# Observation drone with truck launcher

## Who needs it
- Army reconnaissance units that must look far beyond their own position without risking a crew.
- The product is an unarmed, fixed-wing observation aircraft without a pilot, plus the launcher that carries it on a truck.

## What it must do
- Carry a stabilised camera turret of 30 kg, later payloads up to 50 kg, with a clear view ahead and below.
- Take-off mass: 320 kg.
- Endurance: 10 hours with the 30 kg turret.
- Manoeuvres: 3 g.
- Start from the standing truck, without a runway.
- Come down in any open field, also in a cross wind, and fly again with the same camera.
- Come down safely if engine, data link or main supply fails.

## What it must fit
- Truck deck: pairs of M12 fixings 170 mm apart lengthwise, in two rows 760 mm apart, at three stations spaced 1,110 and 1,340 mm.
- Truck supply: 24 V, 25 A.
- Turret: 300 mm diameter, four M8 threads on a 120 mm square, 28 V.
- On the road: 2.55 m wide (legal limit) and at most 2.6 m above the deck. Outer parts may be taken off.
- Taken apart for shipping: no item longer than 3.6 m.
- Aircraft without fuel plus launcher: 385 kg.

## Environment
- Stands outdoors in sun and rain, is fuelled with petrol by hand, and travels on rough roads.

## Volume and cost
- 30 a year.
- Price aim: €250,000 with launcher, without camera. Dedicated tooling: at most €60,000 in all.

## The maker
- A light-aircraft and special-vehicle firm with machining, sheet metal, welding, plastics, woodworking and paint. Outside suppliers offer castings, forgings, mouldings, laminates, extrusions and electronics.

---

## What 320 kg asks of the structure

Five load cases follow from the brief. Flight gives 3 g. For the road I assume 3 g as well. Launch, canopy opening and landing depend on how the aircraft leaves and returns, so I settle those first.

The wing has about 4.3 m². At a lift coefficient of 1.4 it stalls near 29 m/s. A catapult within the 3.6 m shipping length would need 29²/(2 × 3.6) = 117 m/s², or 12 g, on the camera at every start. A solid booster of 14 kN gives 14,000/(320 × 9.81) = 4.5 g and needs only a short guide. It wins, though each start spends one.

A belly landing at flying speed needs smooth ground. A parachute needs only an open field, at 6 m/s. I allow 5 g as it opens, 15.7 kN, and 12 g on the ground, with half of that sideways if the aircraft drifts.

## Keeping the nose free for the camera

A propeller in front would sit in the camera's view. A pusher leaves the nose free, but one tail boom would have to pass an 880 mm propeller disc. Two booms, 1,440 mm apart, clear the blade tips by about 250 mm and leave the pod's back open for the parachute.

Radio and battery sit forward to balance the engine. The tank lies near the centre of gravity. A heavier payload still moves that point forward, so the booster's seat and the parachute's attachment both adjust.

## A wing that comes off for the road

The centre section is 2.4 m wide, which the road limit decides. Each 2.4 m outer panel slides a 300 mm tongue into the main spar and is held by one 12 mm pin.

At 3 g, half the lift, 4.7 kN, acts about 1.5 m outside the pod's bolts: 7 kN m. The 50 × 90 × 5 spar of 7075 aluminium carries that at 240 MPa.

Laminated skins would be lighter, but each shape needs a mould, and the tooling aim rules that out. The skins are 0.6 mm aluminium, cut and rolled, so every section must run straight from root to tip. A carbon spar would not follow them in the sun: over 2.4 m and 40 K aluminium grows 2.2 mm. Skins, main spar and the outer spars' caps are therefore all aluminium. Plywood ribs hold the section, and 12 mm aluminium ribs carry the booms' loads.

The booms are 80 × 1.5 tubes in 460 mm sockets, each held by one bolt.

## The pod

Four aluminium longerons run through the frames behind the turret, and 1 mm rolled sides close the box. Where the shape curves both ways and carries little load, formed plastic does: polycarbonate for nose and covers, PET round the fuel filler, PPSU round the exhausts. Forming asks for draft and leaves the walls uneven. Tips and small hinge blocks are sintered nylon, which needs no tools. The 82 litre tank is rotationally moulded polyethylene.

## Stopping 6 m/s in 200 mm

The landing brings ½ × 320 × 6² + 320 × 9.81 × 0.2 = 6.4 kJ. Two 25 kN struts with 158 mm stroke take 2 × 25 × 0.158 × 85% = 6.7 kJ. A light front strut on each side lets the skid pitch until it lies flat, and the two add 0.9 kJ. A drop test must confirm the 85%.

Rigid legs would be simpler, but would pass the shock on to the camera. At full stroke the turret still clears flat ground by 55 mm.

A drifting landing puts 10 kN sideways on each skid. Each skid's two links, 110 mm apart and joined by a plate, take this as 10 × 888/110 = 81 kN each, about 300 to 330 MPa beside the hinge bush. The front beam sees 10 kN × 0.93 m = 9.3 kN m. The ground also lies 0.45 m below the beam, which adds 4.5 kN m the flat way. With 6 mm walls that would make 310 MPa at the stay bolts' holes and 180 in the corners, together about 490 and just under the yield of 7075, of which links and beam are made. The beam's walls are therefore 8 mm, which gives about 250 + 150 = 400 MPa, still to be tested.

## Parachute: open, hold, let go

A servo hook frees the hatch, which swings back onto rubber buffers. The risers' ring screws into one of five holes, one step forward for each 5 kg of payload over 30. From the foremost hole, 11.6 of the 15.7 kN comes on two track rollers, 5.8 kN each against 9.7 rated. Their arms stand on dead centre, so the canopy does not load the servo.

## What turns, and with what force

- **Ailerons, elevator, rudders:** at 50 m/s, a 125 mm chord and a hinge-moment coefficient of 0.25 I estimate 5, 8 and 2 N m. One 7.5 N m servo type gives 11.5 N m on the ailerons and 10.4 on the tail through horn ratios of 1.54 and 1.39. The elevator has the least margin.
- **Propeller:** 37 kW at 6,500 rpm is 54 N m, straight from the crankshaft flange.
- **Hatch latch:** 2 N m on a hook that bears 45 mm from its axis gives 44 N, which slips it off a 220 N pull at a friction of 0.2. The pilot chute's push on the hatch has yet to be set against that.
- **Canopy release:** the rollers must travel 6 mm to the riser plate's edge. From the foremost hole, a 1 kN drag on the ground asks up to about 5 N m for that; 2.5 is rated and 7.5 there at stall. The canopy, which carries 3.1 kN at 6 m/s, pulls 1 kN in only 3.4 m/s of wind, and about 1.5 kN would stall the servo. A stronger servo or a longer lever must be worked out for cross winds, then tested.
- **Camera pan and tilt:** 4 and 3 N m, inside the bought turret.
- **Ramp:** with 50 kg of payload the aircraft alone asks 320 × 9.81 × 1.82 m = 5.7 kN m. Ramp and booster bring my estimate to 7.2. A self-locking 10 kN jack on its least lever of 0.87 m gives 8.6 after friction.

## The launcher

Welded steel tube suits 30 a year and needs only simple jigs, but is too heavy for the 385 kg. Four spools under the aircraft lie in forks that open forward. Only the left pair guides sideways and only the rear pair locates lengthwise, so the weldment may be 4 mm out. Two spring pegs lock the aircraft for the road.

## Bought units, wiring and fuel

Engine with generator, servos, struts, jack, parachute, turret, radio and battery are bought. The generator feeds a 28 V rail, and each outlet has a 7.5 A fuse below the plugs' 10 A; radio and flight board share one. Wiring follows a longeron and runs inside the spar and booms. The booms' connectors mate as the tail slides home.

The recovery unit has its own cell and receiver. It stops the engine and opens the hatch if bus or rail falls silent. The fuel valve stands above the tank's top and shuts without current, so a broken hose cannot siphon once the power is off.

## Building and servicing

Frames and tank go on the longerons first, since the tank is shut in for life. Decks and equipment follow, then the pod's sides, engine, turret and parachute. The centre wing is bolted on, the tail plugged in and the outer panels pinned. Skids and covers come last. Each control servo comes out on its own hatch.

## Check against the brief

- **Payload 30 to 50 kg:** mounting provided; the deck's 5.9 kN landing load is to be tested.
- **Take-off mass 320 kg:** met by limiting fuel: an estimated 275 kg with the 30 kg turret, plus 45 kg of fuel.
- **Endurance 10 h:** missed. I estimate 7 h with 30 kg and about 4 h with 50 kg. Even a full tank gives only some 9 h. Direct injection must cut the engine's 6.6 kg an hour to 45/10 = 4.5, and lower still for whatever the changes asked for here add to the aircraft, since that comes off its fuel; a bench run must show whether it can.
- **385 kg without fuel, with launcher:** missed. The estimate is 432 kg, the price of metal skins and a plain steel launcher. The launcher must be welded from aluminium tube instead, at a higher price, with steel left wherever the booster's jet strikes; whether that sheds the 432 − 385 = 47 kg, and what lower skids and their beam add, has to be worked out.
- **3 g:** the main spar holds by calculation, with 240 MPa against a yield of about 500; the whole wing is to be load-tested.
- **Launch, safe descent after a failure:** to be tested. If only the data link is lost, the recovery unit waits for a command on its own receiver; what the aircraft does beyond that receiver's range has to be worked out.
- **Field landing:** missed. Rough ground can reach the turret, the canopy may not let go in more than about 4 m/s of wind, and even on flat ground the 3° nose-up at which it may hang under the canopy lowers the propeller by 1,300 × sin 3° = 68 mm, more than its 60. The landing is still to be tested, and the turret's maker must say whether it bears 12 g each time.
- **Clear camera view:** met below, as the skids' hangers begin 0.3 m behind the turret's axis. Ahead it is missed by a little: with the camera level, the nose covers the top 20 mm of the 90 mm day window. Its underside must rise by at least that much in front of the turret; a shape that does so and still clears the payload interface has to be worked out.
- **Road width 2.55 m:** met, 2.45 m over the drag pins with the outer panels off.
- **Height 2.6 m:** met, 2.30 m at the fin tips.
- **Longest item 3.6 m:** met, 3.22 m from pitot to propeller bolts.
- **Deck fixings, turret threads, truck supply:** met; the feet stand in rows 760 mm apart at stations spaced 1,110 and 1,340 mm, the turret's M8 screws on a 120 mm square, and the jack draws 20 of the 25 A.
- **Sun, rain, petrol, rough roads:** to be tested.
- **Price and tooling:** not costed. Rolled skins, laser-cut frames, stock tube and printed tips serve them, but the whole must be priced against €250,000, and the forming tools and tank mould against €60,000, before release.

Weak spots remain. A hummock over 55 mm can reach the turret, and a blade stopped upright has only 60 mm in a level landing. At full stroke and 3° nose-up it can touch, as the propeller is 1.3 m behind the skids' pins. The skids must hang lower and stand wider apart: with the centre of gravity 0.63 m up, a sideways slide already sets 0.5 × 0.63 = 0.32 m against the 0.34 m to their outer edges, beyond which the aircraft rolls over. How far has to be worked out for rough fields, together with the walls that the front beam then needs, as its 0.45 m lever grows. Booster seat and riser ring must be reset for every payload; a forgotten setting pitches the aircraft at launch or under the canopy. Sensors must read both settings and keep the booster's firing circuit open until they match the payload's coded plug. None of the changes asked for in this text is in the model below yet, and it cannot be released without them.

design.py (build123d, millimetres) builds the pieces and their assembly, and ends with product, the parts list, where each made piece names the folder of its shop programs. Its other words: bodies: what moves as one, the first standing still; joins: how the copies of a body hold; joints: a tree, each at 0 in the pose drawn; stops: copies that meet at the end of a range; loops: pins that close a linkage; cables: drawn only; order: each copy with the way it comes from, and how far; show: about six seconds of the product at work; yearly: how many are made in a year; spec: the ratings, loads, sizes and flows of such a product; drives: what moves each axis; tools: tool points with their payload; balances: it walks, flies, swims or balances. Part 1 of 7:

FILE: design.py
"""Twin-boom observation drone with a pusher propeller, parachute and skids, standing in its cradle."""

import functools
from bisect import bisect
from collections import namedtuple
from itertools import accumulate
from math import acos, asin, atan, atan2, cos, degrees, hypot, pi, radians, sin, sqrt, tan

from build123d import *


# Loads, all at 320 kg: 4.4 g forward at launch, 3 g in flight, 5 g as the canopy opens, and 12 g on the skids (6 m/s stopped in 200),
# with half of that sideways as they slide in a cross wind.
# Every screw in tapped metal goes in with thread locker. Metal is bonded to metal with toughened epoxy, and to wood or plastic with a fuel-proof elastic adhesive.

# The nose points to -y and the wing's leading edge is y = 0. Heights on the aircraft count from the pod's axis.
POD_Z = 1330
GLUE, BUTT, SEAM, SLIP = 0.15, 0.09, 1, 0.25  # bond line; half the bond line between two shells; gap between covers; play of a stock tube in its hole
PITCH = {3: 0.5, 4: 0.7, 5: 0.8, 6: 1, 8: 1.25, 10: 1.5, 12: 1.75, 16: 2}
CLEAR = {3: 3.4, 4: 4.5, 5: 5.5, 6: 6.6, 8: 9, 10: 11, 12: 13.5}
CLOSE = {4: 4.1, 6: 6.1, 8: 8.2, 10: 10.2, 12: 12.2}  # holes for bolts that locate
TIGHT = 0.02  # a dowel's hole is reamed so much under
ROUTER_R = 3.5  # least inside radius of a routed opening

POD_HALF, POD_HIGH, POD_FULL, POD_DRAFT = 230, 260, 3, 2
POD_END, TAPER_Y, SIDE_Y, NOSE_LAP = 1080, -600, -1235, 22
NOSE_Y, NOSE_Z, NOSE_FULL, NOSE_POWER, PITOT_SEAT = -1420, -10, 2.3, 2.4, 0.08
SIDE_WALL, TAPER_WALL, NOSE_WALL, FRONT_WALL, REAR_WALL, COWL_WALL, HATCH_WALL = 1, 2.4, 2.3, 2.3, 2.1, 2.3, 1.6
COVER_Z, SEAT_Z, COVER_JOINT, FAIRING_Y, FAIRING_END, FAIRING_WEB = 150, 200, -700, -60, 60, 4
COVER_SCREW_Z, NOSE_SCREW_Y, NOSE_SCREW_Z, NOSE_NUT_HOLE = 172, SIDE_Y + NOSE_LAP / 2, (-130, 100), 6
ANTENNA_Y, ANTENNA_HIGH, ANTENNA_D = -545, 235, 22
GNSS_Y, SWITCH_Y, ARMING_Y, MASTER_Y, PANEL_HOLE, MASTER_HOLE, STUD_HOLE = -900, -290, -350, -430, 12.5, 22.5, 10.2
EARTH_AT, PANEL_WASHER = (-465, -135), (24, 12.2, 2)
KEEL_STRIP, KEEL_END, DRAIN_Y = (30, 1.2), 810, 731
COWL_Y, COWL_END = 1090, 1585
COWL_ROWS = [(COWL_Y, 250, -260, 260), (1130, 250, -260, 260), (1210, 250, -250, 259), (1300, 248, -222, 254), (1400, 244, -176, 243), (1480, 238, -138, 226), (1540, 226, -110, 205), (COWL_END, 200, -88, 180)]
LOUVRES, LOUVRE_Z, LOUVRE = (1420, 1500), 55, (24, 80)
CLEAT, CLEAT_WIDE, CLEAT_HOLE, CLEAT_SCREW_Y, CLEAT_Z = (50, 35, 4), 20, 38, 1103, (-190, -60, 205)
STRAP, STRAP_Y, STRAP_SCREW_X = (50, 18, 4), 1500, 15
EXHAUST_SLOT, BUFFER_Y, BUFFER = (340, 120, 30), 1290, (40, 39)

# Frames (y of the rear face), longerons and decks
FRAME_T, WALL_T, FIREWALL_T = 10, 6, 0.5
NOSE_FRAME, TURRET_FRAME, BAY_FRAMES, WING_FRAMES, BAY_WALL = -1200, -800, (-568, -200), (152, 460), 768
LONGERON_Y, UPPER_NOSE = TURRET_FRAME - FRAME_T, 36
UPPER_X, UPPER_Z, UPPER_SIDE, UPPER_T = 148, 186, 30, 4
LOWER_X, LOWER_Z, LOWER_WIDE, LOWER_HIGH, LOWER_T = 70, -210, 40, 25, 4
DECK_Z, DECK_WIDE, DECK_T, DECK_R, DECK_SKIRT, DECK_WAY, DECK_FLANGE, DECK_SCREW = 14, 288, 5, 8, 45, 90, 34, (100, 22)
TIE_ENDS, TIE_WIDE, NOSE_STRUT_TOP, NOSE_STRUT_WIDE = [(-1165, DECK_Z - 24), (LONGERON_Y - UPPER_NOSE / 2, 168)], 25, (-845, DECK_Z - 24), 24
TRAY_Z, TRAY_WIDE, TRAY_T, TRAY_R = 0, 280, 3, 4
LOOM, HOSE, NOSE_WAY, WAY_D, SMALL_WAY_D, CABLE_HOLE = (-170, 140), (25, -228), (116, 92), 26, 20, 16
BEAM, BEAM_T, BEAM_R, BEAM_Z, BEAM_BOLTS, REAR_BEAM_HALF = 50, 5, 6, -180, (-120, 120), 234
SKID_BEAM, SKID_BEAM_T, BEAM_STAY = 100, 8, 20  # the front beam is as high as the rear one, and wider
SLEEVE_D, SLEEVE_BORE, SLEEVE_LONG = {8: 15, 10: 18, 12: 22}, {8: 8.5, 10: 10.5, 12: 12.5}, BEAM - BEAM_T
FRONT_BEAM_Y, REAR_BEAM_Y = BAY_FRAMES[0] - FRAME_T - SKID_BEAM / 2, POD_END - FRAME_T - BEAM / 2
EYE_X, EYE_Z, EYE_R, EYE_T, EYE_BOLTS = 246, 55, 16, 6, (180, 205)
EYE_YS = [y - FRAME_T - EYE_T / 2 for y in (BAY_FRAMES[0], POD_END)]
ANCHOR, ANCHOR_HOLE = (34, 2, 12), 12  # length and thickness of an anchor nut's base, and its height
BOOST_Y, BOOST_BLOCK, BOOST_DROP, BOOST_SCREWS, BOOST_ANGLE, BOOST_PIN, BOOST_SPIGOT, BOOST_SLOT = 770, (66, 38), 22, (12, 38), 22.5, (28, 125), (20, 12), (84, 120, 12)
BOOST_HEAD, BOOST_BALL, BALL_PILOT, TRIM_SCREWS, TRIM_HOLE, TRIM_WASHER = (70, 40, 25), 20, 6, (24, 10), 11, (17, 6.4, 5)

# Tank, equipment and turret
TANK_WIDE, TANK_HIGH, TANK_R, TANK_END_R, TANK_WALL = 330, 322, 90, 30, 4
TANK_WALL_Y, TANK_WALL_TOP, TANK_ROOM, TANK_PAD = 700, 100, 7, (40, 80, 10)  # room for the moulding's scatter, heat and swelling, taken up by foam pads
TANK_POST_T, TANK_POST_FOOT, STOP_PADS, VALVE_AT, VALVE, VALVE_SCREW, VENT_X = 12, -222, (115, 48), (-70, 172), 30, 9, -98
TANK_Y, TANK_END = BAY_FRAMES[1] + TANK_ROOM, TANK_WALL_Y - WALL_T - TANK_ROOM
TANK_Z = LOWER_Z + TANK_HIGH / 2
FILLER_Y, FILLER_D, FILLER_HIGH, FILLER_R, FILLER_HOLE, SENDER_Y, VENT_Y, OUTLET_Y, OUTLET_X, HOSE_Z = -115, 66, 154, 7, 84, -20, 300, 620, -40, -172
BATTERY, BATTERY_AT, BATTERY_FOOT, BATTERY_SCREW, BATTERY_POLES = (180, 250, 122), -50, 26, (102, 100), [(25, 95), (60, 95)]
RADIO, RECTIFIER, INTERFACE, IGNITION, PUMP, RECOVERY = (110, 230, 75), (100, 150, 60), (100, 150, 55), (70, 130, 45), (44, 110, 44), (70, 120, 40)
RADIO_Z, RECTIFIER_Z, INTERFACE_Z, IGNITION_Z, PUMP_Z, RECOVERY_AT, CASE_EAR = 18, 49, -92, 200, -165, (85, 60), 9
POWER_BOARD, POWER_AT, FLIGHT_BOARD, FLIGHT_AT, BOARD_T, BOARD_HOLE, STANDOFF, STANDOFF_D = (140, 150), (-60, 72), (110, 90), (-60, -70), 1.6, 5, 12, 4.2
POWER_PLUGS = {"battery": (56, 32), "rectifier": (56, -32), "left wing": (-15, 60), "right wing": (-42, 45), "left boom": (-15, 30), "right boom": (-42, 15), "elevator": (-42, 0), "recovery": (-15, -15),
               "stop switch": (-15, -30), "engine": (-42, -30), "payload": (-42, -45), "radio": (-15, -60), "flight board": (-42, -60)}
FLIGHT_PLUGS = {"power": (-36, 30), "fuel": (18, 37), "radio": (44, 18), "antenna": (-44, -26), "pitot": (36, -28), "static": (30, -11)}
TURRET_Y, TURRET_Z, TURRET_R, TURRET_BASE, TURRET_CHEEK, TURRET_STUD, TURRET_OPENING = -1005, -225, 150, 60, 95, 60, 330
TURRET_MOUNT, MOUNT_SPIGOT, TURRET_FACE, WINDOWS = (40, 14), 18, 122, ((-26, 90), (40, 56))

# Parachute bay, latch and canopy release
TUB_Z, TUB_R, TUB_T, TUB_SCREWS, TUB_SCREW_Z = -140, 60, 1, (810, 1020), 168
HATCH_Y, HATCH_END, HATCH_HALF, HATCH_RISE, HATCH_LOW, HATCH_OPEN = 706, 1069, 184, 160, 12, 180
HATCH_AXIS, HATCH_EAR_X, HATCH_EAR, KNUCKLE_R, HATCH_PIN_LONG = (POD_END - FRAME_T / 2, 272), 45, 24, 6, 40
LATCH_Z, LATCH_R, LATCH_OPEN, STRIKER_D = 145, 42, 30, 6
RELEASE_DOOR = (-48, -104, 124, 80)  # x, y, width and length of the opening under its servo
RELEASE_PIVOT, RELEASE_LEVER, RELEASE_OPEN, RELEASE_ROD, RELEASE_T, RELEASE_ARM_T, RELEASE_PIN_D = (-163, 34), 45, 30, 65, 6, 5, 12
CHEEK_X, CHEEK_SEAT, CHEEK_STOP, CHEEK_HOOK, CHEEK_LIP, CHEEK_NECK, RISER_T, RISER_WIDE, ROLLER_D, ROLLER_WIDE = 27, 84, -139, -27, 7, 26, 15, 88, 32, 15
RING_Y, RING_PITCH, RING_HOLES, RING_R, RING_WIRE, RING_HIGH = -48, 20, 5, 20, 5, 12  # the ring goes one hole forward for each 5 kg of payload over 30

# Aerofoils: inside of the skin. Half a section: length of the nose and of the blend (parts of the chord), slope of the flat behind them.
Panel = namedtuple("Panel", "root tip span pivot upper lower")
WING_UPPER, WING_LOWER, TAIL_HALF, EDGE_R = (0.33, 0.24, 11), (0.06, 0.18, 3), (0.2, 0.12, 4.5), 0.001
SKIN = 0.6
WING_CHORD, SPAR_AT, SPAR_Y, INCIDENCE, DIHEDRAL = 696, 0.3, 210, WING_LOWER[2], 3
CENTRE_HALF, PANEL_X, TIP_LONG = 1200, 1205, 126
CENTRE = Panel(WING_CHORD, WING_CHORD, 2 * CENTRE_HALF, SPAR_AT, WING_UPPER, WING_LOWER)
OUTER = Panel(WING_CHORD, 372, 2400, SPAR_AT, WING_UPPER, WING_LOWER)
FIN = Panel(602, 374, 645, 0.65, TAIL_HALF, TAIL_HALF)
TAILPLANE = Panel(476, 476, 1408, 0, TAIL_HALF, TAIL_HALF)
UNDERSIDE = -(1 - SPAR_AT) * WING_CHORD * sin(radians(INCIDENCE)) - EDGE_R * WING_CHORD - SKIN
TIP_ROWS, FIN_TIP_HIGH, FIN_TIP_SLOPE, CAP_WALL, CAP_LIP = ((0, 372), (12, 370), (25, 368), (50, 363), (72, 356), (90, 347), (104, 334), (114, 318), (122, 292), (TIP_LONG, 262)), 88, 9, 2, 12
LIGHT = (22, 90, 34)
BLISTER_X, BLISTER_POINT, BLISTER = -560, 10, (100, 38)
TIP_SCREW_Y, FIN_SCREW_Y, TIP_BOSS, TAPPING_PILOT = 10, -100, 14, 3.3

RIB_T, END_RIB_T, RIB_CABLE = 6, 8, (-100, 22)
SPAR_WIDE, SPAR_HIGH, SPAR_T, SPAR_Z = 50, 90, 5, 24
REAR_SPAR_Y, REAR_SPAR_T, REAR_SPAR_TOP, SOCKET_RING = 190, 6, 37, 104
CENTRE_RIBS, CENTRE_FORMERS = ([side * x for side in (1, -1) for x in stations] for stations in ((188, 208, 660, 780), (230, 355, 495, 640, 800, 980)))
CENTRE_RIB_T, CENTRE_RIB_NOSE, RIB_BOLT_Z, END_RIB_X = 12, -45, (-10, 21), CENTRE_HALF - 6
OUTER_RIBS = (6, 250, 490, 730, 975, 1160, 1346, 1506, 1690, 1880, 2130, 2380)
STRINGER, STRINGER_POINTS, NOSE_ROD, STRIP_LONG = 10, (9, 14), 6, 2372  # the stringers lie under these points of the upper section
CAP_WIDE, CAP_T, WEB_T, RIB_STRIP, CAP_SCREWS = 40, 5, 9, 5.5, (30, 85, 140, 195, 250)
TONGUE_IN, TONGUE_OUT, TONGUE_PLAY, TONGUE_EDGE, WING_PIN_X, WING_PIN_D, DRAG_PIN = 300, 280, 0.12, 0.8, 1060, 12, (250, 4)
LUG_X, LUG_WIDE, LUG_DEEP, LUG_HIGH, WING_BOLT_X, LUG_BOLTS, LUG_BOLT_Z = 110, 68, 30, (90, 60), 165, (121, 144), (24, 4)
WING_WAY, SPAR_WAY_Z, WEB_WAY, CAP_SINK = (90, -100), 8, (1398, 16), 13.5

# Booms and tail
BOOM_X, BOOM_Z, BOOM_D, BOOM_T, BOOM_Y, BOOM_END = 720, 226, 80, 1.5, 358, 2660
SOCKET_D, SOCKET_T, SOCKET_Y, SOCKET_END, SOCKET_SPIGOT, BOOM_BOLT_Y = 88, 2.6, 300, 760, 25, 735
BOOM_PLAY, BOOM_RING, BOOM_COLLAR = 0.08, (80.4, 50), 15  # on the boom's two lands; bore and length of the rear one
DOCK_BORE, DOCK_SCREW, DOCK_FLANGE, DOCK_DOWEL = 16.5, 14, 3, (4, 10)
FIN_Y, FIN_Z, TAILPLANE_Y, TAILPLANE_Z, TAILPLANE_GAP = 2445, 240, 2175, 455, 34
FIN_RIBS, FIN_SPAR_Y, FIN_PEG_Y, FIN_SPAR_D, FIN_SPAR_T, FIN_CABLE_Y = (36, 262, 371, 531, 628), 2280, 2140, 25, 2, 2440
SADDLE_LONG, SADDLE_WALL, SADDLE_BOSS = 45, 3.5, 14
FITTING, TAIL_BOLTS, TAIL_SPAR_D, TAIL_SPAR_T, TAIL_RIBS, TAIL_HATCH_RIBS, TAIL_END_X = (194, 35, 20), (2230, 2400), 30, 1.5, (-490, 70, 280, 480), (-300, -140), 678

# Control surfaces: nose radius, length, hinge stations, station of the horn, travel each way, droop at rest
Surface = namedtuple("Surface", "nose long hinges horn travel droop")
AILERON = Surface(16.5, 850, (-410, 0, 410), 0, 20, 15)
ELEVATOR = Surface(11, 1400, (-660, -220, 220, 660), -220, 25, 20)
RUDDER = Surface(11, 340, (-155, 0, 155), 0, 25, 0)
AILERON_AT, RUDDER_AT, SURFACE_CHORD, SURFACE_T, SURFACE_GAP, COVE = 1425, 450, 125, 0.5, 3, 12
HINGE_D, HINGE_T, BLOCK_WIDE, HINGE_ROD, BAR_AHEAD, WING_BAR, WING_BAR_T, TAIL_BAR, TAIL_BAR_T, BAR_R = 6, 5, 30, 5.9, 32, 20, 2, 15, 1.5, 3
HINGE_PLAY, HINGE_FLOAT = 0.4, 1.5  # each way: the hinge at the horn locates a surface, and the others float
TAIL_CABLE_HOLE = 14
RIB_END, COVE_T = 24, 4  # the ribs end so far ahead of a hinge, and a strip closes the section there

# Servos and linkages
SERVO, SMALL_SERVO, SERVO_FACE, SMALL_FACE, SERVO_HEX, SHAFT_HOLE = (60, 104, 28), (45, 62, 20), 6, 16, 10, 14
SERVO_FEET, SMALL_FEET = [(x, y) for x in (-16, -56) for y in (-4, 78)], (17, 42)
ARM_R, ARM_T, ARM_HUB, ARM_WASHER, SERVO_SHAFT, ROD_LONG, ROD_END, ROD_EYE = 36, 4, 11, (15, 4.3, 1.2), 12, 150, 27, 8
HORN_HIGH, HORN_T, HORN_R, HORN_X, HORN_SCREWS = 39, 3, 4, 17, (22, 48)
OPENING, SERVO_HATCH, SERVO_HATCH_Y, SERVO_HATCH_T, RAIL, RAIL_AT, RAIL_SCREWS = (106, 112), (146, 124), -116, 2, (40, 112, 5), 74, (63, 44)
BRACKET, BRACKET_HIGH, BRACKET_AXIS, BRACKET_SCREWS = (85, 44, 6), 30, 30, (8, 20)

# Engine and propeller
ENGINE_Y, THRUST_Z, ENGINE_PLATE_T, ENGINE_FEET, MOUNTS, ENGINE_MOUNT = 1200, 70, 8, 42, (110, 95), (50, 40)
CYLINDER_Y, CYLINDER_PITCH, STAGGER, PORT_X, PORT_Z, PORT_SCREW_X = 185, 120, 12, 125, -54, 42
THROTTLE_AT, THROTTLE_OPEN = (60, 105), 80
BAFFLE_T, BAFFLE_R, BAFFLE_Z, BAFFLE_HALF, BAFFLE_END, BAFFLE_GAP, BAFFLE_SCREW, SEAL_T, SEAL_LAP, LEAD_X = 1, 2, THRUST_Z + 50, 200, 1534, 18, (66, 42), 3, 20, 208
MUFFLER_D, MUFFLER_LONG, MUFFLER_Z, MUFFLER_T, HEADER_D, HEADER_T, PORT_T = 70, 210, -62, 1, 32, 1.5, 4
PROP_Y, PROP_PITCH, PROP_PARK, HUB_BLEND, HUB_T, HUB_BORE, HUB_PCD, HUB_BOLT_D, CRUSH_T = 1640, 560, 13, (30, 125), 70, 25, 75, 8.5, 6
BLADE = [(0, 122, 84), (15, 122, 84), (40, 112, 79), (75, 92, 57), (115, 80, 31), (160, 84, 19), (215, 85, 13.5), (270, 80, 11), (325, 71, 9), (385, 55, 7), (440, 34, 5)]  # radius, chord, thickness

# Skids: (y, z) of the links' two pins. A strut: (y, z) of its eyes, diameters of body, bore and rod, the far face of its piston from the top eye, and the top eye's bore
Strut = namedtuple("Strut", "top foot body bore rod piston hole")
SKID_X, SKID_WIDE, SKID_HIGH, SKID_T, SKID_Y, SKID_END, SKID_Z, SKID_STROKE = 300, 75, 150, 2.5, -640, 880, -628, 200
LINK_FRONT, LINK_REAR, LINK_GAP, LINK_ENDS = (-534, -200), (300, -505), 80, (36, 25)
LINK_SIDE, LINK_DEEP, LINK_T, LINK_R, CHEEK_T, SHOE_T, SHOE_FLAP, SHOE_R, SHOE_EDGE = 30, 40, 4, 5, 12, 1.5, 90, 3, 0.3
LINK_PLATE, LINK_SCREWS = (30, 780, 2), 5  # its two ends from the front pin, and its thickness; screws in each link
PIN_D, BUSH_D, HINGE_PIN_D, HINGE_BUSH_D, THRUST_WASHER = 16, 22, 20, 26, (46, 2)
MAIN_STRUT, FRONT_STRUT = Strut((127, 5), LINK_REAR, 44, 36, 25, 275, PIN_D), Strut(LINK_FRONT, (-382, -595), 28, 20, 14, 215, HINGE_BUSH_D)
SKID_SLOTS, SLOT_WIDE = [(-527, -357), (235, 335)], 38  # in the skid's top, for the struts
STRUT_LUG_T, STRUT_LUG_X, STRUT_LUG_BOLTS, STRUT_EYE, STRUT_PIN_SEAT, STRUT_STAY = 30, 208, (-90, -45, 45, 90), 20, 30, (55, 25)

# Launch: a spool under each end of both beams lies in a fork of the cradle, whose slot is open forward
HANGER_T, SPOOL_DROP, SPOOL_D, SPOOL_COLLAR, SPOOL_NECK, FORK_PLAY, LAUNCH_ANGLE = 12, 110, 24, (40, 21), 22, 4, 15
FORK_SLACK = 8  # behind the front spools, so that the rear forks alone locate the aircraft
GUIDE_PLAY, SPOOL_LEAD = 0.5, 2  # the left spools straddle their forks; the right ones float, so that the welded cradle's width may scatter
PEG_D, PEG_THREAD, PEG_PITCH, PEG_DROP, PEG_NOSE, PEG_PULL = 12, 20, 1.5, 45, 30, 20

# Cradle, heights from the truck's deck. Its rails lie on three bearers, and a jack raises them about the rear one
RAIL_X, RAIL_BOX, RAIL_Z, RAIL_Y, RAIL_END = 212, (60, 110, 2.5), 290, -800, 2250
BEARER_BOX, BEARERS, BEARER_HALF, LEG_BOX, LEG_X, FOOT, SILL_X = (100, 100, 2.5), (-600, 510, 1850), 450, (80, 80, 2.5), 380, (130, 220, 8), 305
POST_BOX, POST_TOP, POST_BRACE_RUN, POST_BRACE_ANGLE, FORK_T, FORK_LAP, FORK_JAW, FORK_MOUTH = (40, 60, 3), 930, 540, 30, 12, 90, 28, 60
FORK_X = RAIL_X - (POST_BOX[0] + FORK_T) / 2
MAST_BOX, MAST_Y, MAST_TOP, MAST_LEAN, MAST_PLATE, YARD_BOX = (60, 60, 2.5), 1850, 1040, 8, (150, 2), (60, 60, 3)  # two legs, between which the booster's jet goes out aft
BRACE_BOX, BRACE_Y, BRACE_ANGLE, REAR_TIE_Y, HOOK_X = (40, 40, 2), 1220, 45, 1720, 45
GUARD_BOX, GUARD_Y, GUARD_TOP, GUARD_PANEL, BOW_D, BOW_T, BOW_R, HOOK_T = (40, 40, 2), (1990, 2220), 850, (215, 2), 30, 2, 120, 8
ELEVATION, JACK_TIE_Y, EAR, EAR_LEGS, EAR_T, EAR_GAP, EAR_HOLE = 15, -350, (55, 105), (80, 18), 8, 64, 16.3  # an ear's hole lies so far off its tube's face and from that face's middle
REST_Y, REST_BOX, REST_TOP, REST_T, BOOSTER_D = 1192, (30, 30, 2), 810, 6, 120
REST_BOLTS, REST_SLOT, REST_TRAVEL, REST_WASHER = (795, 755), 10, (-20, 32), (17, 6.4, 3)
TRUCK_PLUG, TRUCK_PLUG_AT = 40, (420, 220)

LOW, HIGH = (Align.CENTER, Align.CENTER, Align.MIN), (Align.CENTER, Align.CENTER, Align.MAX)


# ---------------------------------------------------------------- places and common features

def at(x, y, z):
    """A place on the aircraft."""
    return Pos(x, y, POD_Z + z)


def facing(point, way):
    """A place whose z axis points the given way."""
    return Plane(Vector(point), z_dir=Vector(way)).location


def flipped(place):
    """The same place on the other side of the aircraft, for a mirrored piece or one that is symmetric in x."""
    p = Plane(place)
    return Plane((-p.origin.X, p.origin.Y, p.origin.Z), (p.x_dir.X, -p.x_dir.Y, -p.x_dir.Z), (-p.z_dir.X, p.z_dir.Y, p.z_dir.Z)).location


def both(*places, turn=Rot()):
    """Places on the left side, then on the right; turn is FLAT for a piece that is symmetric in z, and ROUND in y."""
    return [*places, *(flipped(p) * turn for p in places)]


FLAT, ROUND = Rot(0, 180, 0), Rot(0, 0, 180)
ACROSS = Plane.YZ.location  # sketch x aft, sketch y up, z to the left wing
AHEAD, AFT = Rot(90, 0, 0), Rot(-90, 0, 0)  # z to the nose, z to the tail
LEFT, RIGHT, DOWN = Rot(0, 90, 0), Rot(0, -90, 0), Rot(180, 0, 0)


def grid(x, y):
    return [(i * x, j * y) for i in (-1, 1) for j in (-1, 1)]


def drilled(places, d, depth):
    """Holes that go in against the z axis of each place."""
    with Locations(*places):
        Cylinder(d / 2, depth, align=HIGH, mode=Mode.SUBTRACT)


def tapped(places, d, depth):
    """Blind threads, drilled three pitches deeper."""
    drilled(places, d, depth)
    drilled(places, round(d - PITCH[d] + 0.01, 1), depth + 3 * PITCH[d])


def circles(points, d):
    with Locations(*points):
        Circle(d / 2, mode=Mode.SUBTRACT)


def windows(rows):
    """Rounded openings in a sketch: x, y, width, height, radius."""
    for x, y, wide, high, r in rows:
        with Locations((x, y)):
            RectangleRounded(wide, high, r, mode=Mode.SUBTRACT)


def polygon(points):
    return Face(Wire.make_polygon(points))


def plate(sketch, thick, middle=False):
    with BuildPart() as part:
        extrude(sketch, thick / 2 if middle else thick, dir=(0, 0, 1), both=middle)
    return part.part


def turned(profile):
    """A round piece about z from (radius, z) corners."""
    with BuildPart() as part:
        with BuildSketch(Plane.XZ):
            Polygon(*profile, align=None)
        revolve(axis=Axis.Z)
    return part.part


def tube(d, wall, long):
    with BuildPart() as part:
        with BuildSketch():
            Circle(d / 2)
            if wall:
                Circle(d / 2 - wall, mode=Mode.SUBTRACT)
        extrude(amount=long)
    return part.part


def box_tube(section, long, r=None):
    wide, high, wall = section
    r = r or 2 * wall
    with BuildPart() as part:
        with BuildSketch():
            RectangleRounded(wide, high, r)
            RectangleRounded(wide - 2 * wall, high - 2 * wall, r - wall, mode=Mode.SUBTRACT)
        extrude(amount=long)
    return part.part


def angle_section(wide, high, wall):
    return polygon([(0, 0), (wide, 0), (wide, wall), (wall, wall), (wall, high), (0, high)])


def spacer(d, bore, long, edge=0.4):
    return turned([(bore / 2 + edge, 0), (d / 2 - edge, 0), (d / 2, edge), (d / 2, long - edge), (d / 2 - edge, long), (bore / 2 + edge, long), (bore / 2, long - edge), (bore / 2, edge)])


def lever(r0, r1, long):
    """The outline round a hub at the origin and an eye on the y axis."""
    lean = (r0 - r1) / long
    side = sqrt(1 - lean * lean)
    with BuildSketch() as sketch:
        Polygon((r0 * side, r0 * lean), (r1 * side, long + r1 * lean), (-r1 * side, long + r1 * lean), (-r0 * side, r0 * lean), align=None)
        Circle(r0)
        with Locations((0, long)):
            Circle(r1)
    return sketch.sketch


def bent_strip(corners, thick, r):
    """The section of a bent sheet: corners run along one face, the metal lies to their left, and all bends turn left."""
    points = [Vector(p) for p in corners]
    ways = [(b - a).normalized() for a, b in zip(points, points[1:])]
    lefts = [Vector(-w.Y, w.X) for w in ways]
    shifts = [lefts[0], *((a + b) / (1 + a.dot(b)) for a, b in zip(lefts, lefts[1:])), lefts[-1]]
    inner = [p + s * thick for p, s in zip(points, shifts)]
    with BuildSketch() as sketch:
        with BuildLine():
            FilletPolyline(*points, radius=r + thick)
            FilletPolyline(*inner, radius=r)
            Line(points[0], inner[0])
            Line(points[-1], inner[-1])
        make_face()
    return sketch.sketch


# ---------------------------------------------------------------- the pod's surface

@functools.cache
def half_section(half, low, high, full):
    """Points (x, z) and normals of a rounded box's left half, from keel to crown. Both lean a little, as draft."""
    mid, b, lean = (low + high) / 2, (high - low) / 2, tan(radians(POD_DRAFT))
    fine = []
    for k in range(801):
        c, s = sin(pi * k / 800), -cos(pi * k / 800)
        r = (abs(c) ** full + abs(s) ** full) ** (-1 / full)
        fine.append(Vector(half * r * c, mid + r * s * (b - lean * half * r * c)))
    run = [0, *accumulate((q - p).length for p, q in zip(fine, fine[1:]))]
    out = []
    for k in range(25):
        i = min(bisect(run, s := run[-1] * k / 24) - 1, 799)
        way = (fine[i + 1] - fine[i]).normalized()
        out.append((fine[i] + way * (s - run[i]), Vector(way.Y, -way.X)))
    return out


def pod_scale(y):
    return sqrt(1 - max((TAPER_Y - y) / (TAPER_Y - NOSE_Y), 0) ** NOSE_POWER)


def pod_row(y):
    k = pod_scale(y)
    return POD_HALF * k, NOSE_Z - (POD_HIGH + NOSE_Z) * k, NOSE_Z + (POD_HIGH - NOSE_Z) * k, NOSE_FULL + (POD_FULL - NOSE_FULL) * k * k


def between(rows, y):
    """A smooth curve through the rows of a table, read at y in its first column."""
    rates = [[(v - u) / (b[0] - a[0]) for u, v in zip(a, b)] for a, b in zip(rows, rows[1:])]
    slopes = [rates[0], *([2 * p * q / (p + q) if p * q > 0 else 0 for p, q in zip(a, b)] for a, b in zip(rates, rates[1:])), rates[-1]]
    k = min(max(bisect([row[0] for row in rows], y) - 1, 0), len(rates) - 1)
    step = rows[k + 1][0] - rows[k][0]
    t = min((y - rows[k][0]) / step, 1)
    beyond = y - rows[k][0] - t * step
    return [(1 + 2 * t) * (1 - t) ** 2 * a + t * (1 - t) ** 2 * step * p + t * t * (3 - 2 * t) * b + (t * t * (t - 1) * step + beyond) * q for a, b, p, q in zip(rows[k], rows[k + 1], slopes[k], slopes[k + 1])][1:]


def cowl_row(y):
    return *between(COWL_ROWS, y), POD_FULL


def skin_points(row, y, out=0):
    """Points and normals of the left half at y, on the surface that lies out beyond the outside."""
    points = []
    for k, ((p, n), (q, _)) in enumerate(zip(half_section(*row(y)), half_section(*row(y + 0.01)))):
        slope = (q - p).dot(n) / 0.01
        p += (n if 0 < k < 24 else Vector(0, 1 / abs(n.Y) * (1 if k else -1))) * out * hypot(1, slope)
        points.append((Vector(p.X, y, p.Y), Vector(n.X, -slope, n.Y).normalized()))
    return points


def skin_curve(row, y, out=0, side=1):
    return Edge.make_spline([Vector(side * p.X, p.Y, p.Z) for p, _ in skin_points(row, y, out)], parameters=list(range(25)))


def skin_spot(row, y, z, out=0):
    """A place on the left side at the height z, facing outward."""
    points = skin_points(row, y, out)
    return facing(*min(points, key=lambda spot: abs(spot[0].Z - z)))


def pod_outline(y, out, row=pod_row):
    return Face(Wire([skin_curve(row, y, out, side) for side in (1, -1)]))


def half_shell(row, stations, wall):
    """The left half of a skin."""
    sections = []
    for y in stations:
        outer, inner = skin_curve(row, y), skin_curve(row, y, -wall)
        sections.append(Wire([outer, Edge.make_line(outer @ 1, inner @ 1), inner, Edge.make_line(inner @ 0, outer @ 0)]))
    return Solid.make_loft(sections).split(Plane.YZ.offset(BUTT))


def steps(first, last, step):
    count = max(round((last - first) / step), 1)
    return [first + (last - first) * k / count for k in range(count + 1)]


def roof_curve(y, out, low):
    """The pod's back from one side to the other, down to the height low."""
    left = skin_curve(pod_row, y, out)
    start, end = 0.5, 1
    for _ in range(24):
        middle = (start + end) / 2
        start, end = (middle, end) if (left @ middle).Z < low else (start, middle)
    points = [left @ (start + (1 - start) * k / 8) for k in range(9)]
    return [Edge.make_spline([Vector(side * p.X, y, max(p.Z, low)) for p in points], parameters=list(range(9))) for side in (1, -1)]


def roof_section(y, low, wall):
    outer, inner = roof_curve(y, 0, low), roof_curve(y, -wall, low)
    return Wire([outer[0], outer[1], Edge.make_line(outer[1] @ 0, inner[1] @ 0), inner[1], inner[0], Edge.make_line(inner[0] @ 0, outer[0] @ 0)])


def nose_body(out, end):
    """The nose, out beyond the pod's outside, from its flat pitot seat back to y = end."""
    sections, first = [], pod_scale(end)
    for k in [PITOT_SEAT + (first - PITOT_SEAT) * i / 14 for i in range(15)]:
        y = TAPER_Y - (TAPER_Y - NOSE_Y) * (1 - k * k) ** (1 / NOSE_POWER)
        lean = skin_points(pod_row, y)[6][1].Y if k < first - 1e-6 else 0
        sections.append(pod_outline(y, out * (1 - lean * lean)).outer_wire().moved(Pos(0, out * lean, 0)))
    return Solid.make_loft(sections)


def hatch_height(y):
    t = min(max((y - HATCH_Y) / HATCH_RISE, 0), 1)
    return HATCH_LOW + (POD_HIGH - SEAT_Z - HATCH_WALL - HATCH_LOW) * t * t * (3 - 2 * t)


def hatch_curve(y, out):
    """The parachute hatch across y, out beyond its inside."""
    high, slope = hatch_height(y), hatch_height(y + 0.5) - hatch_height(y - 0.5)
    points = []
    for k in range(25):
        u = pi * (k / 24 - sin(2 * pi * k / 24) / 9)
        n = Vector(high * cos(u), HATCH_HALF * sin(u)).normalized()
        grow = out * hypot(1, slope * sin(u) * n.Y)
        points.append(Vector(HATCH_HALF * cos(u) + grow * n.X, y, high * sin(u) + grow * n.Y))
    return Edge.make_spline(points, parameters=list(range(25)))


def hatch_room(first, last, out):
    curves = [hatch_curve(y, out) for y in steps(first, last, 20)]
    return Solid.make_loft([Wire([c, Edge.make_line(c @ 1, c @ 0)]) for c in curves])


# ---------------------------------------------------------------- aerofoils: x along the span, y aft, z up from the chord

def chord_at(panel, x):
    return panel.root + (panel.tip - panel.root) * x / panel.span


def foil_points(shape, chord, out):
    """Half a section from its leading edge: the curved part, then the end of the flat and two points on the trailing edge."""
    nose, blend, slope, r = shape[0] * chord, shape[1] * chord, radians(shape[2]), EDGE_R * chord
    high = r / cos(slope) + tan(slope) * (chord - nose - blend / 2)
    points = [Vector(nose * (1 - cos(u)), high * sin(u)) + Vector(-high * cos(u), nose * sin(u)).normalized() * out for u in [pi / 2 * (k / 12) ** 1.3 for k in range(13)]]
    points += [Vector(nose + blend * f, high - tan(slope) * blend * f * f / 2) + Vector(tan(slope) * f, 1).normalized() * out for f in (1 / 3, 2 / 3, 1)]
    return points, [Vector(chord + (r + out) * sin(u), (r + out) * cos(u)) for u in (slope, pi / 4, pi / 2)]


def foil_edges(panel, x, side, out, chord=None):
    shape, chord = panel.upper if side > 0 else panel.lower, chord or chord_at(panel, x)
    curve, tail = ([Vector(x, p.X - panel.pivot * chord, side * p.Y) for p in points] for points in foil_points(shape, chord, out))
    ways = [Vector(0, 0, side), (tail[0] - curve[-1]).normalized()]
    return [Edge.make_spline(curve, ways, scale=False), Edge.make_line(curve[-1], tail[0]), Edge.make_three_point_arc(*tail)]


def foil_wire(panel, x, out, chord=None):
    return Wire(foil_edges(panel, x, 1, out, chord) + foil_edges(panel, x, -1, out, chord))


def foil_height(panel, x, y, side=1):
    """How far the inside of the skin stands from the chord."""
    chord = chord_at(panel, x)
    curve, tail = foil_points(panel.upper if side > 0 else panel.lower, chord, 0)
    points, y = curve + tail[:1], y + panel.pivot * chord
    k = min(max(bisect([p.X for p in points], y), 1), len(points) - 1)
    a, b = points[k - 1], points[k]
    return max(a.Y + (b.Y - a.Y) * (y - a.X) / (b.X - a.X), 0)


def tapered(root, tip):
    """A straight loft between two rings of edges, whose straight edges give true flats; a parallel one goes through a section every 100."""
    def curved(a, b):
        if abs(a.length - b.length) > 1e-6:
            return Face.make_surface_from_curves(a, b)
        return Shell.make_loft([Wire([a.moved(Pos(x, 0, 0))]) for x in steps(0, (b @ 0 - a @ 0).X, 100)]).face()

    sides = [polygon([a @ 0, a @ 1, b @ 1, b @ 0]) if a.geom_type == GeomType.LINE else curved(a, b) for a, b in zip(root, tip)]
    return Solid(Shell([Face(Wire(root)), *sides, Face(Wire(tip))]))


def trailing_edge(panel, x):
    return (1 + EDGE_R - panel.pivot) * chord_at(panel, x) + SKIN


def foil_to(panel, x, side, out, end):
    """Half a section whose flat ends at y = end."""
    curve, flat, _ = foil_edges(panel, x, side, out)
    return [curve, Edge.make_line(flat @ 0, flat @ 0 + flat % 0 * ((end - (flat @ 0).Y) / (flat % 0).Y))]


def foil_skin(panel, side, openings, screws=()):
    """An upper or lower skin, less the openings that are routed and the screw holes that are drilled in it.
    It is too thin and limp for tumbler or chamfer mill: its cut edges are broken 0.2 by hand, with abrasive, before it is painted and bonded."""
    sections = []
    for x in (0, panel.span):
        outer, inner = (foil_to(panel, x, side, out, trailing_edge(panel, x)) for out in (SKIN, 0))
        sections.append([*outer, Edge.make_line(outer[1] @ 1, inner[1] @ 1), *inner[::-1], Edge.make_line(inner[0] @ 0, outer[0] @ 0)])
    with BuildPart() as part:
        add(tapered(*sections))
        split(bisect_by=Plane.XY.offset(side * BUTT), keep=Keep.TOP if side > 0 else Keep.BOTTOM)
        extrude(openings.moved(Pos(0, 0, -100)), 200, dir=(0, 0, 1), mode=Mode.SUBTRACT)
        if screws:
            drilled([place * Pos(0, 0, 1) for place in screws], CLEAR[4], SKIN + 2)
    return part.part


def rib_outline(panel, x, tilt=0):
    """A rib's outline in a sketch, x aft and y up; it fits the skin at its narrower face."""
    return Face(foil_wire(panel, x + END_RIB_T / 2, -GLUE).moved(ACROSS.inverse() * Rot(-tilt, 0, 0) * Pos(-x - END_RIB_T / 2, 0, 0)))


def wedge(panel):
    """Sweep of the trailing edge, and the slopes of the upper and lower flats square to it."""
    sweep = atan((1 - panel.pivot) * (panel.root - panel.tip) / panel.span)
    return degrees(sweep), *(degrees(atan(tan(radians(shape[2])) / cos(sweep))) for shape in (panel.upper, panel.lower))


def hinge_place(panel, x):
    """The middle of a control surface's hinge: x along the hinge, y along the surface at neutral."""
    sweep, upper, lower = wedge(panel)
    x += SURFACE_CHORD * sin(radians(sweep))
    return Pos(x, (1 - panel.pivot) * chord_at(panel, x), 0) * Rot(0, 0, -sweep) * Rot((lower - upper) / 2, 0, 0) * Pos(0, -SURFACE_CHORD, 0)


def under_hinge(panel, x):
    """From the hinge to the outside of the lower flat, on which the servo hatch lies."""
    half = sum(wedge(panel)[1:]) / 2
    return Rot(half, 0, 0) * Pos(0, 0, -SURFACE_CHORD * sin(radians(half)) - EDGE_R * chord_at(panel, x) - SKIN)


def in_plan(place):
    """A place's shadow on the chord plane, for sketches."""
    p = Plane(place)
    return Pos(p.origin.X, p.origin.Y) * Rot(0, 0, degrees(atan2(p.x_dir.Y, p.x_dir.X)))


def crossing(place, x):
    """Where the x axis of a place passes the rib at x, as a place in the rib's sketch."""
    p = Plane(place)
    point = p.origin + p.x_dir * ((x - p.origin.X) / p.x_dir.X)
    return Pos(point.Y, point.Z) * Rot(0, 0, degrees(atan2(p.y_dir.Z, p.y_dir.Y)))


WING = at(0, SPAR_Y, SEAT_Z - UNDERSIDE)  # on the chord, at the main spar
CHORD = Rot(-INCIDENCE, 0, 0)
PANEL = Pos(PANEL_X, 0, 0) * Rot(0, -DIHEDRAL, 0)
LEFT_PANEL = WING * PANEL
FINS = [at(side * BOOM_X, FIN_Y, FIN_Z) * RIGHT for side in (1, -1)]
TAIL = at(-TAILPLANE.span / 2, TAILPLANE_Y, TAILPLANE_Z)
ENGINE = at(0, ENGINE_Y, THRUST_Z)
AILERON_HINGE, RUDDER_HINGE, ELEVATOR_HINGE = hinge_place(OUTER, AILERON_AT), hinge_place(FIN, RUDDER_AT), hinge_place(TAILPLANE, TAILPLANE.span / 2)
SOCKET_Z = BOOM_Z - SEAT_Z + UNDERSIDE


# ---------------------------------------------------------------- pod: skins and covers

SIDE_JOINT = BAY_FRAMES[0] - FRAME_T  # the plastic sides of the nose butt on the first bay frame


def side_share(z, out):
    """The pod's left side, out beyond its outside, and the part of its girth that lies below the height z."""
    curve, start, end = skin_curve(pod_row, 0, out), 0, 1
    for _ in range(24):
        middle = (start + end) / 2
        start, end = (middle, end) if (curve @ middle).Z < z else (start, middle)
    return curve, start


def side_place(z, out):
    """In a frame's sketch: out beyond the pod's left side at the height z, with x pointing outward."""
    curve, share = side_share(z, out)
    return Pos((curve @ share).X, z) * Rot(0, 0, degrees(atan2(-(curve % share).X, (curve % share).Z)))


# Ways square through a pod side, for the rear beam, the strut lug and the rear lifting eye: y, z, width, height, radius
SIDE_WAYS = [(REAR_BEAM_Y, BEAM_Z - 1.5, BEAM + 2 * SEAM, BEAM + 15, BEAM_R), (*MAIN_STRUT.top, STRUT_LUG_T + 3, 53, ROUTER_R), (EYE_YS[1], EYE_Z, EYE_T + 3, 2 * EYE_R + 4, ROUTER_R)]


def cover_edge():
    """Seen from the left: what the covers take of the sides."""
    with BuildSketch() as sketch:
        with Locations((FAIRING_Y + SEAM, COVER_Z - SEAM)):
            RectangleRounded(FAIRING_Y - SIDE_Y + 50, 150, ROUTER_R, align=(Align.MAX, Align.MIN))
    return sketch.sketch


def nose_side_openings():
    """Seen from the left: the covers' edge, and notches for the skid beam, the head of its bolt and the front lifting eye."""
    with BuildSketch() as sketch:
        add(cover_edge())
        for z, long, high, r in ((BEAM_Z, SKID_BEAM + SEAM, BEAM + 2 * SEAM, BEAM_R), (BEAM_Z, SKID_BEAM + 16, 24, ROUTER_R), (EYE_Z, EYE_T + 1.5, 2 * EYE_R + 4, ROUTER_R)):
            with Locations((SIDE_JOINT, z)):
                RectangleRounded(2 * long, high, r)
    return sketch.sketch


BOOST_FACE = Pos(0, BOOST_Y + BOOST_BLOCK[0] - BOOST_DROP * tan(radians(BOOST_ANGLE)), LOWER_Z - LOWER_T - BOOST_DROP) * Rot(-90 - BOOST_ANGLE, 0, 0)


def turret_opening():
    with BuildSketch() as sketch:
        with Locations((0, TURRET_Y)):
            Circle(TURRET_OPENING / 2)
    return sketch.sketch


def booster_slot():
    """Seen from above."""
    with BuildSketch() as sketch:
        with Locations((0, KEEL_END + 5)):
            RectangleRounded(*BOOST_SLOT, align=(Align.CENTER, Align.MIN))
    return sketch.sketch


NOSE_SPOTS = [skin_spot(pod_row, NOSE_SCREW_Y, z, GLUE + NOSE_WALL) for z in NOSE_SCREW_Z]
EARTH_SPOT = flipped(skin_spot(pod_row, *EARTH_AT))
DRAIN_SPOT = facing(*skin_points(pod_row, DRAIN_Y)[1])  # beside the keel; the same hole in the right side takes the tank's vent


@functools.cache
def make_pod_side_left():
    with BuildPart() as part:
        add(half_shell(pod_row, steps(SIDE_JOINT + BUTT, POD_END, 55), SIDE_WALL))
        split(bisect_by=Plane(AHEAD * side_place(SEAT_Z - GLUE, 0) * AFT), keep=Keep.BOTTOM)
        extrude(cover_edge().moved(ACROSS), POD_HALF + 10, mode=Mode.SUBTRACT)
        extrude(booster_slot(), POD_HIGH + 10, dir=(0, 0, -1), mode=Mode.SUBTRACT)
        drilled([DRAIN_SPOT * Pos(0, 0, 2)], SMALL_WAY_D, 7)
        for y, z, wide, high, r in SIDE_WAYS:
            with BuildSketch(Pos(0, y, 0) * AHEAD * side_place(z, 0) * LEFT):
                RectangleRounded(wide, high, r)
            extrude(amount=10, both=True, mode=Mode.SUBTRACT)
    return part.part


def make_pod_side_right():
    with BuildPart() as part:
        add(make_pod_side_left().mirror(Plane.YZ))
        drilled([EARTH_SPOT * Pos(0, 0, 2)], STUD_HOLE, 7)
    return part.part


@functools.cache
def make_nose_side_left():
    """Only a fairing: the turret's deck hangs on ties and struts."""
    with BuildPart() as part:
        add(half_shell(pod_row, steps(SIDE_Y, SIDE_JOINT - BUTT, 55), TAPER_WALL))
        extrude(nose_side_openings().moved(ACROSS), POD_HALF + 10, mode=Mode.SUBTRACT)
        extrude(turret_opening(), POD_HIGH + 10, dir=(0, 0, -1), mode=Mode.SUBTRACT)
        drilled([place * Pos(0, 0, 2) for place in NOSE_SPOTS], NOSE_NUT_HOLE, 10)
    return part.part


def make_nose_side_right():
    return mirror(make_nose_side_left(), Plane.YZ)


def keel_section():
    (wide, thick), rise = KEEL_STRIP, KEEL_STRIP[0] / 2 * tan(radians(POD_DRAFT))
    return polygon([(-wide / 2, -thick), (wide / 2, -thick), (wide / 2, rise), (0, 0), (-wide / 2, rise)])


def make_keel_strip():
    """Laps the seam between the pod's sides"""
    with BuildPart() as part:
        extrude(keel_section().moved(AHEAD), KEEL_END - TAPER_Y, dir=(0, 1, 0))
    return part.part


def make_nose():
    """Laps over the ends of the sides and of the front cover, and comes off for the radio."""
    lap, end = GLUE, SIDE_Y + NOSE_LAP
    with BuildPart() as part:
        add(nose_body(lap + NOSE_WALL, end))
        add(nose_body(lap, end + 2), mode=Mode.SUBTRACT)
        drilled([Pos(0, NOSE_Y - 10, NOSE_Z) * AHEAD], STUD_HOLE, 30)
        drilled([place * Pos(0, 0, 2) for place in both(*NOSE_SPOTS)], CLEAR[4], 7)
    return part.part


def cover_screws(frames):
    """Two screws in each frame's shoulders."""
    return both(*(skin_spot(pod_row, y - FRAME_T / 2, COVER_SCREW_Z) for y in frames))


def crown(y):
    point, normal = skin_points(pod_row, y)[-1]
    return facing(point, (0, normal.Y, normal.Z))


def top_cover(first, last, wall, frames, holes):
    with BuildPart() as part:
        add(Solid.make_loft([roof_section(y, COVER_Z, wall) for y in steps(first, last, 60)]))
        drilled([place * Pos(0, 0, 2) for place in cover_screws(frames)], CLEAR[4], 7)
        for y, d in holes:
            drilled([crown(y) * Pos(0, 0, 2)], d, 8)
    return part.part


def make_front_cover():
    return top_cover(SIDE_Y + 5, COVER_JOINT - SEAM, FRONT_WALL, [TURRET_FRAME], [(GNSS_Y, PANEL_HOLE)])


def make_rear_cover():
    """The tank's neck stands through it in a grommet, so that the tank is filled from outside."""
    return top_cover(COVER_JOINT, FAIRING_Y - SEAM, REAR_WALL, BAY_FRAMES, [(ANTENNA_Y, PANEL_HOLE), (SWITCH_Y, PANEL_HOLE), (ARMING_Y, PANEL_HOLE), (MASTER_Y, MASTER_HOLE), (FILLER_Y, FILLER_HOLE)])

def make_root_fairing():
    """Closes the pod's back round the wing's leading edge, and comes off with the wing."""
    with BuildPart() as part:
        extrude(Face(roof_section(FAIRING_Y, SEAT_Z, TAPER_WALL)), FAIRING_END - FAIRING_Y, dir=(0, 1, 0))
        extrude(pod_outline(FAIRING_Y, -1).split(Plane.XY.offset(SEAT_Z)), FAIRING_WEB, dir=(0, 1, 0))  # a web stiffens its front edge
        wing = Face(foil_wire(CENTRE, 0, SKIN + GLUE)).moved(Pos(-POD_HALF, SPAR_Y, SEAT_Z - UNDERSIDE) * CHORD)
        extrude(wing, 2 * POD_HALF, dir=(1, 0, 0), mode=Mode.SUBTRACT)
    return part.part


COWL_STATIONS = [COWL_Y, CLEAT_SCREW_Y, CLEAT_SCREW_Y + 13, *steps(COWL_ROWS[1][0], COWL_END, 22)]
CLEAT_SPOTS = [skin_spot(cowl_row, CLEAT_SCREW_Y, z) for z in CLEAT_Z]
STRAPS = [Plane(p, (1, 0, 0), (0, n.Y, n.Z)).location for p, n in (skin_points(cowl_row, STRAP_Y)[k] for k in (0, -1))]  # on the cowl's outside, at keel and crown
STRAP_SPOTS = [strap * Pos(STRAP_SCREW_X, 0, -0.4) for strap in STRAPS]
BUFFER_SPOT = facing(*skin_points(cowl_row, BUFFER_Y)[22])


def cowl_openings():
    with BuildSketch() as sketch:
        with Locations(*[(y, LOUVRE_Z) for y in LOUVRES]):
            SlotOverall(LOUVRE[1], LOUVRE[0], rotation=90)
    return sketch.sketch


def exhaust_slot():
    """Seen from above. It leaves 30 round each tailpipe, and cooling air flows out there."""
    with BuildSketch() as sketch:
        with Locations((0, ENGINE_Y + CYLINDER_Y)):
            RectangleRounded(*EXHAUST_SLOT)
    return sketch.sketch


@functools.cache
def make_cowl_left():
    """Its lip stands off the pod's side and takes in the cooling air, which leaves by the louvres, round the tailpipes and round the propeller shaft."""
    with BuildPart() as part:
        add(half_shell(cowl_row, [*COWL_STATIONS, COWL_END + 15, COWL_END + 30], COWL_WALL))
        split(bisect_by=Plane.XZ.offset(-COWL_END), keep=Keep.TOP)
        extrude(cowl_openings().moved(ACROSS), 2 * POD_HALF, mode=Mode.SUBTRACT)
        drilled([place * Pos(0, 0, 2) for place in CLEAT_SPOTS + STRAP_SPOTS], CLEAR[4], 7)
        drilled([BUFFER_SPOT * Pos(0, 0, 2)], CLEAR[6], 7)
        extrude(exhaust_slot(), POD_HIGH, dir=(0, 0, -1), mode=Mode.SUBTRACT)
    return part.part


def make_cowl_right():
    return mirror(make_cowl_left(), Plane.YZ)


def make_cowl_strap():
    """Joins the cowl's halves near their rear end"""
    with BuildSketch() as sketch:
        RectangleRounded(*STRAP[:2], 3)
        circles([(-STRAP_SCREW_X, 0), (STRAP_SCREW_X, 0)], 4)
    return plate(sketch.sketch, STRAP[2])


def make_parachute_hatch():
    sections = []
    for y in steps(HATCH_Y, HATCH_END, 20):
        outer, inner = hatch_curve(y, HATCH_WALL), hatch_curve(y, 0)
        sections.append(Wire([outer, Edge.make_line(outer @ 1, inner @ 1), inner, Edge.make_line(inner @ 0, outer @ 0)]))
    with BuildPart() as part:
        add(Solid.make_loft(sections))
    return part.part


# ---------------------------------------------------------------- pod: frames, longerons and decks

def frame_blank(y, top=None, longerons=True, thick=FRAME_T, cover=None, gap=GLUE):
    """A frame's outline, x across and y up, with the windows for the longerons. Its shoulders carry a cover of the given wall."""
    outline = lambda wall: pod_outline(y - thick, -wall).moved(AFT * Pos(0, thick - y, 0))
    with BuildSketch() as sketch:
        add(outline((SIDE_WALL if y > SIDE_JOINT else TAPER_WALL) + gap))
        if cover:
            shoulder = Plane.XZ.offset(SEAM / 2 - COVER_Z)
            split(bisect_by=shoulder, keep=Keep.TOP)
            add(outline(cover + 0.05).split(shoulder, Keep.BOTTOM))
        if top:
            with Locations((0, top)):
                Rectangle(3 * POD_HALF, POD_HIGH, align=(Align.CENTER, Align.MIN), mode=Mode.SUBTRACT)
        if longerons:
            upper = upper_section(GLUE).moved(Pos(UPPER_X, UPPER_Z))
            add([upper, upper.mirror(Plane.YZ), *(lower_section(GLUE).moved(Pos(x, LOWER_Z)) for x in (-LOWER_X, LOWER_X))], mode=Mode.SUBTRACT)
            circles([(side * x, z) for side in (-1, 1) for x, z in ((UPPER_X + 5.5, UPPER_Z - 5.5), (LOWER_X, LOWER_Z - 5.5))], FRAME_T)
    return sketch.sketch


def upper_section(play=0):
    side, t = UPPER_SIDE + play, UPPER_T + play
    return polygon([(-play, play), (-play, -side), (t, -side), (t, -t), (side, -t), (side, play)])


def lower_section(play=0):
    half, stem, t, high = LOWER_WIDE / 2 + play, LOWER_T / 2 + play, LOWER_T + play, LOWER_HIGH + play
    return polygon([(-half, play), (-half, -t), (-stem, -t), (-stem, -high), (stem, -high), (stem, -t), (half, -t), (half, play)])


def deck_holes(z):
    return [(x, z + DECK_SCREW[1]) for x in (-DECK_SCREW[0], DECK_SCREW[0])]


def cover_frame(sketch, y):
    """A frame whose shoulders are tapped for a cover."""
    with BuildPart() as part:
        extrude(sketch, FRAME_T, dir=(0, 0, 1))
        tapped([AFT * Pos(0, -y, 0) * place for place in cover_screws([y])], 4, 13)
    return part.part


def case_holes(case, z):
    """For a case that lies across a frame."""
    return [(side * (case[1] / 2 + CASE_EAR), z) for side in (-1, 1)]


NOSE_CASES = case_holes(RADIO, RADIO_Z) + case_holes(INTERFACE, INTERFACE_Z)
NOSE_WAYS = [(side * NOSE_WAY[0], NOSE_WAY[1]) for side in (1, -1)]


def make_nose_frame():
    """Radio and payload interface are screwed to its front, where they balance the engine."""
    with BuildSketch() as sketch:
        add(frame_blank(NOSE_FRAME, longerons=False, cover=FRONT_WALL, gap=0.05))
        windows([(0, -60, 130, 160, 30), (0, 116, 140, 72, 30)])
        circles(deck_holes(DECK_Z), 6)
        circles(NOSE_CASES, 4)
        circles(NOSE_WAYS, WAY_D)
    return plate(sketch.sketch, FRAME_T)


def make_turret_frame():
    with BuildSketch() as sketch:
        add(frame_blank(TURRET_FRAME, cover=FRONT_WALL))
        windows([(0, -85, 380, 210, 85), (0, 150, 260, 144, 50)])
        circles(deck_holes(DECK_Z), 6)
        circles(case_holes(RECTIFIER, RECTIFIER_Z), 4)
    return cover_frame(sketch.sketch, TURRET_FRAME)


STAY_PLACE = side_place(BEAM_Z, -SIDE_WALL - 2 * GLUE - BEAM_STAY / 2)
STAY_PLACES, STAY_BOLTS = both(STAY_PLACE, turn=ROUND), (STAY_PLACE.position.X, -STAY_PLACE.position.X)


def make_bay_frame():
    with BuildSketch() as sketch:
        add(frame_blank(BAY_FRAMES[1], cover=REAR_WALL))
        windows([(0, -75, 300, 130, 55), (0, 135, 260, 176, 50)])
        circles(deck_holes(TRAY_Z) + EYE_HOLES, 6)
        with Locations(*[place * Pos(-BEAM_STAY / 2 - GLUE, 0) for place in STAY_PLACES]):
            Rectangle(2 * BEAM_STAY, BEAM_STAY + 2 * GLUE, align=(Align.MIN, Align.CENTER), mode=Mode.SUBTRACT)
        circles([LOOM], WAY_D)
    return cover_frame(sketch.sketch, BAY_FRAMES[1])


def make_wing_frame():
    """A ring round the tank."""
    with BuildSketch() as sketch:
        add(frame_blank(WING_FRAMES[0], SEAT_Z - SEAM))
        windows([(0, TANK_Z + TANK_ROOM / 2 - 1, TANK_WIDE + 2 * TANK_ROOM, TANK_HIGH + TANK_ROOM + 2, TANK_R), (0, 160, 200, 36, 17)])
        circles([(side * STRUT_LUG_X, MAIN_STRUT.top[1] + z) for side in (-1, 1) for z in STRUT_LUG_BOLTS], 10)
        circles([(side * STRUT_LUG_X, MAIN_STRUT.top[1]) for side in (-1, 1)], CLEAR[12])
        circles([LOOM], WAY_D)
    return plate(sketch.sketch, FRAME_T)


def make_tank_wall():
    """Stops the full tank at launch, 2.8 kN, by four pads that lie next to its two posts; hoses and latch servo pass through its notch."""
    with BuildSketch() as sketch:
        add(frame_blank(TANK_WALL_Y, SEAT_Z - SEAM, thick=WALL_T))
        windows([(0, SEAT_Z, 2 * STOP_PADS[0], 2 * (SEAT_Z - TANK_WALL_TOP), 25)])
        circles([LOOM], WAY_D)
        circles([(0, LOWER_Z - 20)], SMALL_WAY_D)  # what leaks or condenses runs aft to the drain
    return plate(sketch.sketch, WALL_T)


def make_tank_post():
    """Bonded between tank wall and bay wall and to an upper longeron, it makes a deep beam of the two walls; x aft."""
    with BuildSketch() as sketch:
        Rectangle(BAY_WALL - WALL_T - TANK_WALL_Y - 2 * GLUE, UPPER_Z - TANK_POST_FOOT, align=(Align.CENTER, Align.MAX))
    return plate(sketch.sketch, TANK_POST_T, middle=True)


def make_bay_wall():
    """Begins the parachute's bay, and carries the hatch latch and the fuel valve."""
    with BuildSketch() as sketch:
        add(frame_blank(BAY_WALL, SEAT_Z - SEAM, thick=WALL_T))
        circles([(-x, LATCH_Z) for x in BRACKET_SCREWS], CLEAR[5])
        circles([(VALVE_AT[0] + x, VALVE_AT[1]) for x in (-VALVE_SCREW, VALVE_SCREW)], CLEAR[4])
        circles([LOOM], WAY_D)
        circles([(0, HOSE_Z)], 30)
        windows([(0, SEAT_Z, 14, 70, 5)])
    return plate(sketch.sketch, WALL_T)


def cleat_place(spot):
    """A cowl cleat on the firewall: x inward, y aft."""
    p = Plane(spot)
    inward = Vector(-p.z_dir.X, 0, -p.z_dir.Z).normalized()
    corner = p.origin + inward * (COWL_WALL + 0.5)
    return Plane((corner.X, POD_END + FIREWALL_T, corner.Z), inward, inward.cross(Vector(0, 1, 0))).location


CLEATS = both(*(cleat_place(spot) for spot in CLEAT_SPOTS), turn=FLAT)
CLEAT_HOLES = [(p.X, p.Z) for p in ((place * Pos(CLEAT_HOLE, 0, 0)).position for place in CLEATS)]
MOUNT_HOLES = [(x, THRUST_Z + z) for x, z in grid(*MOUNTS)]
FIREWALL_CASES = case_holes(IGNITION, IGNITION_Z) + case_holes(PUMP, PUMP_Z)
EYE_HOLES = [(side * x, EYE_Z) for side in (1, -1) for x in EYE_BOLTS]
